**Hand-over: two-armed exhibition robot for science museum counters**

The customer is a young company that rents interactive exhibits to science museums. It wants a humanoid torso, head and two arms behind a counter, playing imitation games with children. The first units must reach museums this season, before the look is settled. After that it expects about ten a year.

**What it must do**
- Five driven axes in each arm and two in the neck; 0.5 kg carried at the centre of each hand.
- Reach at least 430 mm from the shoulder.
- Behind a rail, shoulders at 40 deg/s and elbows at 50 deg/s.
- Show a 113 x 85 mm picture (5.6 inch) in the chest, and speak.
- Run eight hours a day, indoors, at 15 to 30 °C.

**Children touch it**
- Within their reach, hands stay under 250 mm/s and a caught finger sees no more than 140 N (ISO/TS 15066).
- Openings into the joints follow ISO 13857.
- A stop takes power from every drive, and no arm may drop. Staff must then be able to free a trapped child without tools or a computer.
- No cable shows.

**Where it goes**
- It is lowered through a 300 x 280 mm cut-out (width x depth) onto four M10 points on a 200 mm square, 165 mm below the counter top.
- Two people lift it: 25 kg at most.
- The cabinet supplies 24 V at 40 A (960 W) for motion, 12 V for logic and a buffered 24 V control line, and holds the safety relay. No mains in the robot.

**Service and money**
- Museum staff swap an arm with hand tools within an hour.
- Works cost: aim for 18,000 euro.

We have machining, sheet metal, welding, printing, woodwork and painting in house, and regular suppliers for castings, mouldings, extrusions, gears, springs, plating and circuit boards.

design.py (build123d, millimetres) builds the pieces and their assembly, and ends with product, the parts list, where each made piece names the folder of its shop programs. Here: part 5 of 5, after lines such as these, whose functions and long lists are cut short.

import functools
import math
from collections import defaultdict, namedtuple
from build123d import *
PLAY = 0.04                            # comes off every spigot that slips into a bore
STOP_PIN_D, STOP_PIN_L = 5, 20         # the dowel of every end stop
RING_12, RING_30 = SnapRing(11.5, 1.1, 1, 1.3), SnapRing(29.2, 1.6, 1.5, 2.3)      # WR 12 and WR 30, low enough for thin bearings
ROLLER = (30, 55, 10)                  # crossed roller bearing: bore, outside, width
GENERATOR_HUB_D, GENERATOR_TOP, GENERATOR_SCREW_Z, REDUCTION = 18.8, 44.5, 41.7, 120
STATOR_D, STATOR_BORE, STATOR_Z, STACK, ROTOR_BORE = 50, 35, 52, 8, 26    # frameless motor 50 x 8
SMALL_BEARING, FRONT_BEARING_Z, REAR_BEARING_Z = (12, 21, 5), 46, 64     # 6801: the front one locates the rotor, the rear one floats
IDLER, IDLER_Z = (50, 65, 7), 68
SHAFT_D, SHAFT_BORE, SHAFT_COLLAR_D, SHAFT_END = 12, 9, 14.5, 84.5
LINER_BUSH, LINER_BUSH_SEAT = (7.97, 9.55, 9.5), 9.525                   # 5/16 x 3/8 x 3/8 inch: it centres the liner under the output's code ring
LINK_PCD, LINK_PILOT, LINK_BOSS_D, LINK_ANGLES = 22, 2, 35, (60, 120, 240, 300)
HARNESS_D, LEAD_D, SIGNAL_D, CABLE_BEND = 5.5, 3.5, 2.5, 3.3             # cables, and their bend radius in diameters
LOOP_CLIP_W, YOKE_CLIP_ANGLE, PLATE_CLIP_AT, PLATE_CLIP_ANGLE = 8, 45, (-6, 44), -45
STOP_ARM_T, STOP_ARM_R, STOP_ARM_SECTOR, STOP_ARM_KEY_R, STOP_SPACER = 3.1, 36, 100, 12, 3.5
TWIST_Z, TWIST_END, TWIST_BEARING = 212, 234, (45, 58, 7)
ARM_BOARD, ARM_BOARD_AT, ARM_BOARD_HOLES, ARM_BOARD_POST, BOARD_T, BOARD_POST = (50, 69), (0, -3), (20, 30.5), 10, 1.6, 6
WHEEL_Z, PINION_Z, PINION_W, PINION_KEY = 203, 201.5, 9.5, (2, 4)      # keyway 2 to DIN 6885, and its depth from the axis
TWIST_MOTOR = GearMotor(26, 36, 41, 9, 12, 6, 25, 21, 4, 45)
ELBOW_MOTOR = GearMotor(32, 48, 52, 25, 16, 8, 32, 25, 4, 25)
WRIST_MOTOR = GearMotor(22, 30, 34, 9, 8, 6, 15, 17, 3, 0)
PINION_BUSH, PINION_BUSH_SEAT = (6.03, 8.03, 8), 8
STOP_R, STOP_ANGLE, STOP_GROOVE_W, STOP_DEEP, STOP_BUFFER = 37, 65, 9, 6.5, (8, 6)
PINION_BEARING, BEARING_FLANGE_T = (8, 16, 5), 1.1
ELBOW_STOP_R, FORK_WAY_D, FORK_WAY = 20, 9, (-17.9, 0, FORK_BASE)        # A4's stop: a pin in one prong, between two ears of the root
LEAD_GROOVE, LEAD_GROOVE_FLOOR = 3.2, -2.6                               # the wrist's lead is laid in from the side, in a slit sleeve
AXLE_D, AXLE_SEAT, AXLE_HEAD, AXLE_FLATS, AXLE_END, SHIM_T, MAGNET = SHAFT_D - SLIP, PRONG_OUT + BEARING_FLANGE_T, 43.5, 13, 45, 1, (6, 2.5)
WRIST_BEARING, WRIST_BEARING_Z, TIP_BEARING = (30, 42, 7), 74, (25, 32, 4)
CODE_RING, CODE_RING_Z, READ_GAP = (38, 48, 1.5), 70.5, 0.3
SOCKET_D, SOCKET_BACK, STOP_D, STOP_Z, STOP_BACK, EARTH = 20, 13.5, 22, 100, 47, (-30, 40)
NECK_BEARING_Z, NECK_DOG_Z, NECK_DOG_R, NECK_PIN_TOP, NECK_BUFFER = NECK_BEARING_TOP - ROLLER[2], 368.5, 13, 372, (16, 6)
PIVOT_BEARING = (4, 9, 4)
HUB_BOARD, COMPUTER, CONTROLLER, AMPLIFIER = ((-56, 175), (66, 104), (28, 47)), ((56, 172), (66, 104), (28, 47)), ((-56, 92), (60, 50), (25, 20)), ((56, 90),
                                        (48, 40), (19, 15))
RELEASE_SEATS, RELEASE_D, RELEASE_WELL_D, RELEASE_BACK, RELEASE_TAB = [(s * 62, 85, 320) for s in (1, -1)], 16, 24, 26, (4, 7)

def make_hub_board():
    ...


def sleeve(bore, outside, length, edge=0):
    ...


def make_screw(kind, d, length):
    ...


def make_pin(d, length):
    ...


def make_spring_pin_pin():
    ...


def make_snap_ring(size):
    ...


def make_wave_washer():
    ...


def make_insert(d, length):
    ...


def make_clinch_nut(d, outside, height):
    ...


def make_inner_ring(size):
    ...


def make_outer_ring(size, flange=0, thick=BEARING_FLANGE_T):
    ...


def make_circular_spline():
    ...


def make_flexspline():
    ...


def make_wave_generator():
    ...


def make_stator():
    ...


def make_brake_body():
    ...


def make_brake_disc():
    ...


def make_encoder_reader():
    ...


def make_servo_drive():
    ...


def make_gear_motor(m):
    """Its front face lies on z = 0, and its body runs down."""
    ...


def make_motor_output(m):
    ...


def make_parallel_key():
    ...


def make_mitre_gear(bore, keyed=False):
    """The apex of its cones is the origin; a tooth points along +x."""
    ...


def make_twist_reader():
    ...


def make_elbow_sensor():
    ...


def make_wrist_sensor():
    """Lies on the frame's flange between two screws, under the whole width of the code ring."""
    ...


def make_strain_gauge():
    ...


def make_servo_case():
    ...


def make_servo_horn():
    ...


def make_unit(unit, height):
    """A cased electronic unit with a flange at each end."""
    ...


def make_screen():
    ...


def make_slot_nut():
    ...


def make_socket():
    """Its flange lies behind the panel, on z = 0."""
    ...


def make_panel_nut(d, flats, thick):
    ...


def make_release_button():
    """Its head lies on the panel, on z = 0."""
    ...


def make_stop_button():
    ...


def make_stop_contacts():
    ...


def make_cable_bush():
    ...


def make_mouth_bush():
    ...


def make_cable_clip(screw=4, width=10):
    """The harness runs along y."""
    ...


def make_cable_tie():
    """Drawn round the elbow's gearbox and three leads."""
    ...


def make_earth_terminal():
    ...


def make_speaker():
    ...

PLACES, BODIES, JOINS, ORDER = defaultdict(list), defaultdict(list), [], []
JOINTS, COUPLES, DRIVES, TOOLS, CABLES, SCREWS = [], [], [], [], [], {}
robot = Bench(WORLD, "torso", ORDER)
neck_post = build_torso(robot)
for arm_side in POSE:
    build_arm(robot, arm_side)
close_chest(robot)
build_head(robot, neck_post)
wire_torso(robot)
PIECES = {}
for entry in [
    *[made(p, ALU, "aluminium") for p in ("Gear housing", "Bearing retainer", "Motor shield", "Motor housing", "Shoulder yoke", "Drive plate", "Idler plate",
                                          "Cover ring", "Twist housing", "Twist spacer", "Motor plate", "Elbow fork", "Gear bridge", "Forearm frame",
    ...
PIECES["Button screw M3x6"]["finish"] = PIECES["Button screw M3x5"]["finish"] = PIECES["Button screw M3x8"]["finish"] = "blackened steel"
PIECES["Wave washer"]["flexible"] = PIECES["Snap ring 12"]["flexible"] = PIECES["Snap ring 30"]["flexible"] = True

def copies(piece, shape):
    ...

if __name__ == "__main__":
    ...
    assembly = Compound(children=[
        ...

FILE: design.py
        *copies("Hub board", make_hub_board()),  # Hub board
        *copies("Circular spline", make_circular_spline()),  # Circular spline
        *copies("Flexspline", make_flexspline()),  # Flexspline
        *copies("Wave generator", make_wave_generator()),  # Wave generator
        *copies("Motor stator", make_stator()),  # Motor stator
        *copies("Motor rotor", sleeve(ROTOR_BORE, STATOR_BORE - 1.2, STACK)),  # Motor rotor
        *copies("Brake body", make_brake_body()),  # Brake body
        *copies("Brake disc", make_brake_disc()),  # Brake disc
        *copies("Encoder reader", make_encoder_reader()),  # Encoder reader
        *copies("Motor encoder ring", sleeve(SHAFT_D, 22, 1.9)),  # Motor encoder ring
        *copies("Output encoder ring", sleeve(8, 20, 2)),  # Output encoder ring
        *copies("Servo drive", make_servo_drive()),  # Servo drive
        *copies("Crossed roller inner ring", make_inner_ring(ROLLER)),  # Crossed roller inner ring
        *copies("Crossed roller outer ring", make_outer_ring(ROLLER)),  # Crossed roller outer ring
        *copies("Rotor bearing inner ring", make_inner_ring(SMALL_BEARING)),  # Rotor bearing inner ring
        *copies("Rotor bearing outer ring", make_outer_ring(SMALL_BEARING)),  # Rotor bearing outer ring
        *copies("Idler bearing inner ring", make_inner_ring(IDLER)),  # Idler bearing inner ring
        *copies("Idler bearing outer ring", make_outer_ring(IDLER)),  # Idler bearing outer ring
        *copies("Twist bearing inner ring", make_inner_ring(TWIST_BEARING)),  # Twist bearing inner ring
        *copies("Twist bearing outer ring", make_outer_ring(TWIST_BEARING)),  # Twist bearing outer ring
        *copies("Ring bearing inner ring", make_inner_ring(WRIST_BEARING)),  # Ring bearing inner ring
        *copies("Ring bearing outer ring", make_outer_ring(WRIST_BEARING)),  # Ring bearing outer ring
        *copies("Elbow bearing inner ring", make_inner_ring(SMALL_BEARING)),  # Elbow bearing inner ring
        *copies("Elbow bearing outer ring", make_outer_ring(SMALL_BEARING, 23)),  # Elbow bearing outer ring
        *copies("Pinion bearing inner ring", make_inner_ring(PINION_BEARING)),  # Pinion bearing inner ring
        *copies("Pinion bearing outer ring", make_outer_ring(PINION_BEARING, 18)),  # Pinion bearing outer ring
        *copies("Tip bearing inner ring", make_inner_ring(TIP_BEARING)),  # Tip bearing inner ring
        *copies("Tip bearing outer ring", make_outer_ring(TIP_BEARING)),  # Tip bearing outer ring
        *copies("Pinion bush", sleeve(*PINION_BUSH, 0.3)),  # Pinion bush
        *copies("Liner bush", sleeve(*LINER_BUSH, 0.3)),  # Liner bush
        *copies("Wave washer", make_wave_washer()),  # Wave washer
        *copies("Snap ring 12", make_snap_ring(RING_12)),  # Snap ring 12
        *copies("Snap ring 30", make_snap_ring(RING_30)),  # Snap ring 30
        *copies("Pinion shim", sleeve(ELBOW_MOTOR.shaft + 0.1, 10, SHIM_T)),  # Pinion shim
        *copies("Generator spacer", sleeve(SHAFT_D + 0.1, SHAFT_COLLAR_D, FRONT_BEARING_Z - GENERATOR_TOP)),  # Generator spacer
        *copies("Parallel key", make_parallel_key()),  # Parallel key
        *copies("Stop spacer", sleeve(ROLLER[0] + 0.1, LINK_BOSS_D, STOP_SPACER)),  # Stop spacer
        *copies("Pivot bearing inner ring", make_inner_ring(PIVOT_BEARING)),  # Pivot bearing inner ring
        *copies("Pivot bearing outer ring", make_outer_ring(PIVOT_BEARING, 10.3, 1)),  # Pivot bearing outer ring
        *copies("Twist gear motor", make_gear_motor(TWIST_MOTOR)),  # Twist gear motor
        *copies("Twist motor shaft", make_motor_output(TWIST_MOTOR)),  # Twist motor shaft
        *copies("Elbow gear motor", make_gear_motor(ELBOW_MOTOR)),  # Elbow gear motor
        *copies("Elbow motor shaft", make_motor_output(ELBOW_MOTOR)),  # Elbow motor shaft
        *copies("Wrist gear motor", make_gear_motor(WRIST_MOTOR)),  # Wrist gear motor
        *copies("Wrist motor shaft", make_motor_output(WRIST_MOTOR)),  # Wrist motor shaft
        *copies("Motor mitre gear", make_mitre_gear(ELBOW_MOTOR.shaft, keyed=True)),  # Motor mitre gear
        *copies("Shaft mitre gear", make_mitre_gear(SHAFT_D)),  # Shaft mitre gear
        *copies("Twist sensor ring", sleeve(40, 45, WHEEL_Z - PINION_Z)),  # Twist sensor ring
        *copies("Twist sensor", make_twist_reader()),  # Twist sensor
        *copies("Wrist sensor ring", sleeve(*CODE_RING)),  # Wrist sensor ring
        *copies("Wrist sensor", make_wrist_sensor()),  # Wrist sensor
        *copies("Elbow sensor", make_elbow_sensor()),  # Elbow sensor
        *copies("Strain gauge", make_strain_gauge()),  # Strain gauge
        *copies("Sensor magnet", sleeve(0, *MAGNET)),  # Sensor magnet
        *copies("Bus servo", make_servo_case()),  # Bus servo
        *copies("Servo horn", make_servo_horn()),  # Servo horn
        *copies("Screen", make_screen()),  # Screen
        *copies("Speaker", make_speaker()),  # Speaker
        *copies("Computer", make_unit(COMPUTER, 22)),  # Computer
        *copies("Motion controller", make_unit(CONTROLLER, 16)),  # Motion controller
        *copies("Amplifier", make_unit(AMPLIFIER, 14)),  # Amplifier
        *copies("Power socket", make_socket()),  # Power socket
        *copies("Signal socket", make_socket()),  # Signal socket
        *copies("Logic socket", make_socket()),  # Logic socket
        *copies("Socket nut", make_panel_nut(SOCKET_D, 23, 2)),  # Socket nut
        *copies("Release button", make_release_button()),  # Release button
        *copies("Release nut", make_panel_nut(RELEASE_D, 18, 3)),  # Release nut
        *copies("Stop button", make_stop_button()),  # Stop button
        *copies("Stop contacts", make_stop_contacts()),  # Stop contacts
        *copies("Stop button ring", sleeve(STOP_D, 29, 6)),  # Stop button ring
        *copies("Earth terminal", make_earth_terminal()),  # Earth terminal
        *copies("Stop buffer", sleeve(STOP_PIN_D + PLAY, *STOP_BUFFER)),  # Stop buffer
        *copies("Neck buffer", sleeve(STOP_PIN_D + PLAY, *NECK_BUFFER)),  # Neck buffer
        *copies("Cable clip", make_cable_clip()),  # Cable clip
        *copies("Loop clip", make_cable_clip(3, LOOP_CLIP_W)),  # Loop clip
        *copies("Cable tie", make_cable_tie()),  # Cable tie
        *copies("Clinch nut M3", make_clinch_nut(3, 6.3, 1.5)),  # Clinch nut M3
        *copies("Clinch nut M4", make_clinch_nut(4, 7.9, 2)),  # Clinch nut M4
        *copies("Washer M4", sleeve(4.3, 9, 0.8)),  # Washer M4
        *copies("Pivot shim", sleeve(4.1, 5.5, 0.5)),  # Pivot shim
        *copies("Slot nut", make_slot_nut()),  # Slot nut
        *copies("Shim", sleeve(SHAFT_D + 0.1, SHAFT_COLLAR_D, SHIM_T)),  # Shim
        *copies("Spacer 6", sleeve(3.2, 6, BOARD_POST)),  # Spacer 6
        *copies("Spacer 10", sleeve(3.2, 6, ARM_BOARD_POST)),  # Spacer 10
        *copies("Spacer 12", sleeve(4.3, 8, 12)),  # Spacer 12
        *copies("Spacer 30", sleeve(4.3, 8, 30)),  # Spacer 30
        *copies("Pivot spacer", sleeve(4.1, 5.5, 5)),  # Pivot spacer
        *copies("Cable bush", make_cable_bush()),  # Cable bush
        *copies("Mouth bush", make_mouth_bush()),  # Mouth bush
        *copies("Cable sleeve", sleeve(6, 7 - PLAY, 6)),  # Cable sleeve
        *copies("Fork sleeve", sleeve(8, FORK_WAY_D - PLAY, 6)),  # Fork sleeve
        *copies("Root sleeve", sleeve(SIGNAL_D, LEAD_GROOVE - PLAY, 35)),  # Root sleeve
        *copies("Insert M3", make_insert(3, 4)),  # Insert M3
        *copies("Insert M4", make_insert(4, 6)),  # Insert M4
        *copies("Dowel 4x12", make_pin(4, 12)),  # Dowel 4x12
        *copies("Dowel 5x20", make_pin(STOP_PIN_D, STOP_PIN_L)),  # Dowel 5x20
        *copies("Spring pin", make_spring_pin_pin()),  # Spring pin
        *copies("Countersunk screw M6x20", make_screw("Countersunk screw", 6, 20)),  # Countersunk screw M6x20
        *copies("Button screw M4x8", make_screw("Button screw", 4, 8)),  # Button screw M4x8
        *copies("Button screw M3x6", make_screw("Button screw", 3, 6)),  # Button screw M3x6
        *copies("Cap screw M4x12", make_screw("Cap screw", 4, 12)),  # Cap screw M4x12
        *copies("Button screw M3x12", make_screw("Button screw", 3, 12)),  # Button screw M3x12
        *copies("Button screw M5x10", make_screw("Button screw", 5, 10)),  # Button screw M5x10
        *copies("Cap screw M6x25", make_screw("Cap screw", 6, 25)),  # Cap screw M6x25
        *copies("Cap screw M4x40", make_screw("Cap screw", 4, 40)),  # Cap screw M4x40
        *copies("Cap screw M3x8", make_screw("Cap screw", 3, 8)),  # Cap screw M3x8
        *copies("Countersunk screw M3x8", make_screw("Countersunk screw", 3, 8)),  # Countersunk screw M3x8
        *copies("Cap screw M3x12", make_screw("Cap screw", 3, 12)),  # Cap screw M3x12
        *copies("Set screw M3x3", make_screw("Set screw", 3, 3)),  # Set screw M3x3
        *copies("Button screw M3x20", make_screw("Button screw", 3, 20)),  # Button screw M3x20
        *copies("Button screw M3x16", make_screw("Button screw", 3, 16)),  # Button screw M3x16
        *copies("Cap screw M3x20", make_screw("Cap screw", 3, 20)),  # Cap screw M3x20
        *copies("Cap screw M3x25", make_screw("Cap screw", 3, 25)),  # Cap screw M3x25
        *copies("Cap screw M5x16", make_screw("Cap screw", 5, 16)),  # Cap screw M5x16
        *copies("Cap screw M5x12", make_screw("Cap screw", 5, 12)),  # Cap screw M5x12
        *copies("Countersunk screw M4x10", make_screw("Countersunk screw", 4, 10)),  # Countersunk screw M4x10
        *copies("Cap screw M4x30", make_screw("Cap screw", 4, 30)),  # Cap screw M4x30
        *copies("Cap screw M4x16", make_screw("Cap screw", 4, 16)),  # Cap screw M4x16
        *copies("Countersunk screw M3x12", make_screw("Countersunk screw", 3, 12)),  # Countersunk screw M3x12
        *copies("Countersunk screw M3x10", make_screw("Countersunk screw", 3, 10)),  # Countersunk screw M3x10
        *copies("Button screw M3x8", make_screw("Button screw", 3, 8)),  # Button screw M3x8
        *copies("Cap screw M4x25", make_screw("Cap screw", 4, 25)),  # Cap screw M4x25
        *copies("Button screw M3x5", make_screw("Button screw", 3, 5)),  # Button screw M3x5
        *copies("Set screw M4x6", make_screw("Set screw", 4, 6)),  # Set screw M4x6
        *copies("Set screw M4x12", make_screw("Set screw", 4, 12)),  # Set screw M4x12
        *copies("Cap screw M4x10", make_screw("Cap screw", 4, 10)),  # Cap screw M4x10
        *copies("Button screw M4x16", make_screw("Button screw", 4, 16)),  # Button screw M4x16
    ])

    both = lambda joint, left, right: {f"left {joint}": left, f"right {joint}": right}
    product = {
        "name": "Counter-mounted two-arm exhibit robot", "yearly": 10, "pieces": PIECES, "bodies": dict(BODIES), "joins": JOINS,
               "joints": sorted(JOINTS, key=lambda joint: joint["name"].endswith("rotor")),
        "couples": COUPLES, "drives": DRIVES, "tools": TOOLS,
        # 24 V 40 A motor rail, from the cabinet's supply through its safety contactors, the power socket (two 25 A pins a pole) and an XT90 to the hub board.
        # With every axis at its limit, its five fused branches take 2 x 5.3 + 2 x 10.2 + 2.4 = 33.4 A:
        #   A1, 7.5 A fuse, 5.3 A: motor (3.4 A, peak 8.7 A in its phases, 5 A from the rail), brake (0.3 A) and encoder on the servo drive of its own housing
        #   arm, 15 A fuse, 10.2 A, by a Mega-Fit plug and two AWG 16 cores: A2 as A1, and from its drive the arm board (0.1 A), which has a 6.3 A fuse,
        #     with the motors of A3, A4 and A5 (at most 1.5, 2.1 and 0.8 A), their encoders and absolute sensors, A2's strain gauges,
        #     and the brakes of A3 and A4 (0.4 A), each behind a 0.5 A fuse
        #   neck, 3 A fuse, 2.4 A: the two bus servos, limited to 1.2 A each
        # 12 V logic rail, through the logic socket, 3 A fuse, 1.5 A: motion controller, computer, screen, amplifier and speaker. It feeds no drive
        # No mains enters the robot. The logic socket's fifth pin earths the frame at a screw of its own
        # The stop button's two contacts run through the signal socket, in series with the counter's, to the safety relay, which cuts the 24 V of all twelve
        #   drives; the brakes then close, and the controller reads the rail's loss from the hub board. A braked shoulder slips only at 55 N m, 120 to 200 N
        # 24 V release rail, from the cabinet's buffered control supply while the contactors are open, through the logic socket, 2 A fuse: a release button
        #   feeds it to the four brakes of its arm (1 A) and to nothing else. The arm then sinks against its gears' drag, and is moved by hand
        # The controller keeps the arms off the counter, the chest and each other. Within visitors' reach it holds the hands under 250 mm/s, and:
        #   A2 closes on the collar at 15 degrees a second, and backs off when its strain gauges read 2 N m more than the arm's weight asks:
        #     41 N at the tube and 75 N at the ball's lip, and under 100 N by the time it stands
        #   A4 closes with its bridge's current limit set to 3 N m more than the forearm's weight asks, and backs off when the current reaches it: 58 N
        #   the peaks are for braking and for a guarded site
        "cables": CABLES, "order": ORDER, "stands": False, "mounted": ["Base plate-1"],
        "show": [
            {"move": {**both("shoulder pitch", 20, 35), **both("shoulder roll", 20, 35), **both("arm twist", -60, 35), "head turn": -25, "head nod": -8},
             "seconds": 1.5},
            {"move": {**both("elbow bend", -65, -20), **both("arm twist", -100, 75), **both("forearm twist", 80, -80), "head turn": 25}, "seconds": 1.5},
            {"move": {**both("shoulder pitch", 35, 10), **both("shoulder roll", 40, 10), **both("elbow bend", -15, -70), **both("forearm twist", -50, 50),
                      "head nod": 10}, "seconds": 1.5},
            {"move": {joint["joint"]: 0 for joint in DRIVES}, "seconds": 2}],
        "spec": {"grams": 22000, "volts": 24, "watts": 960},
    }
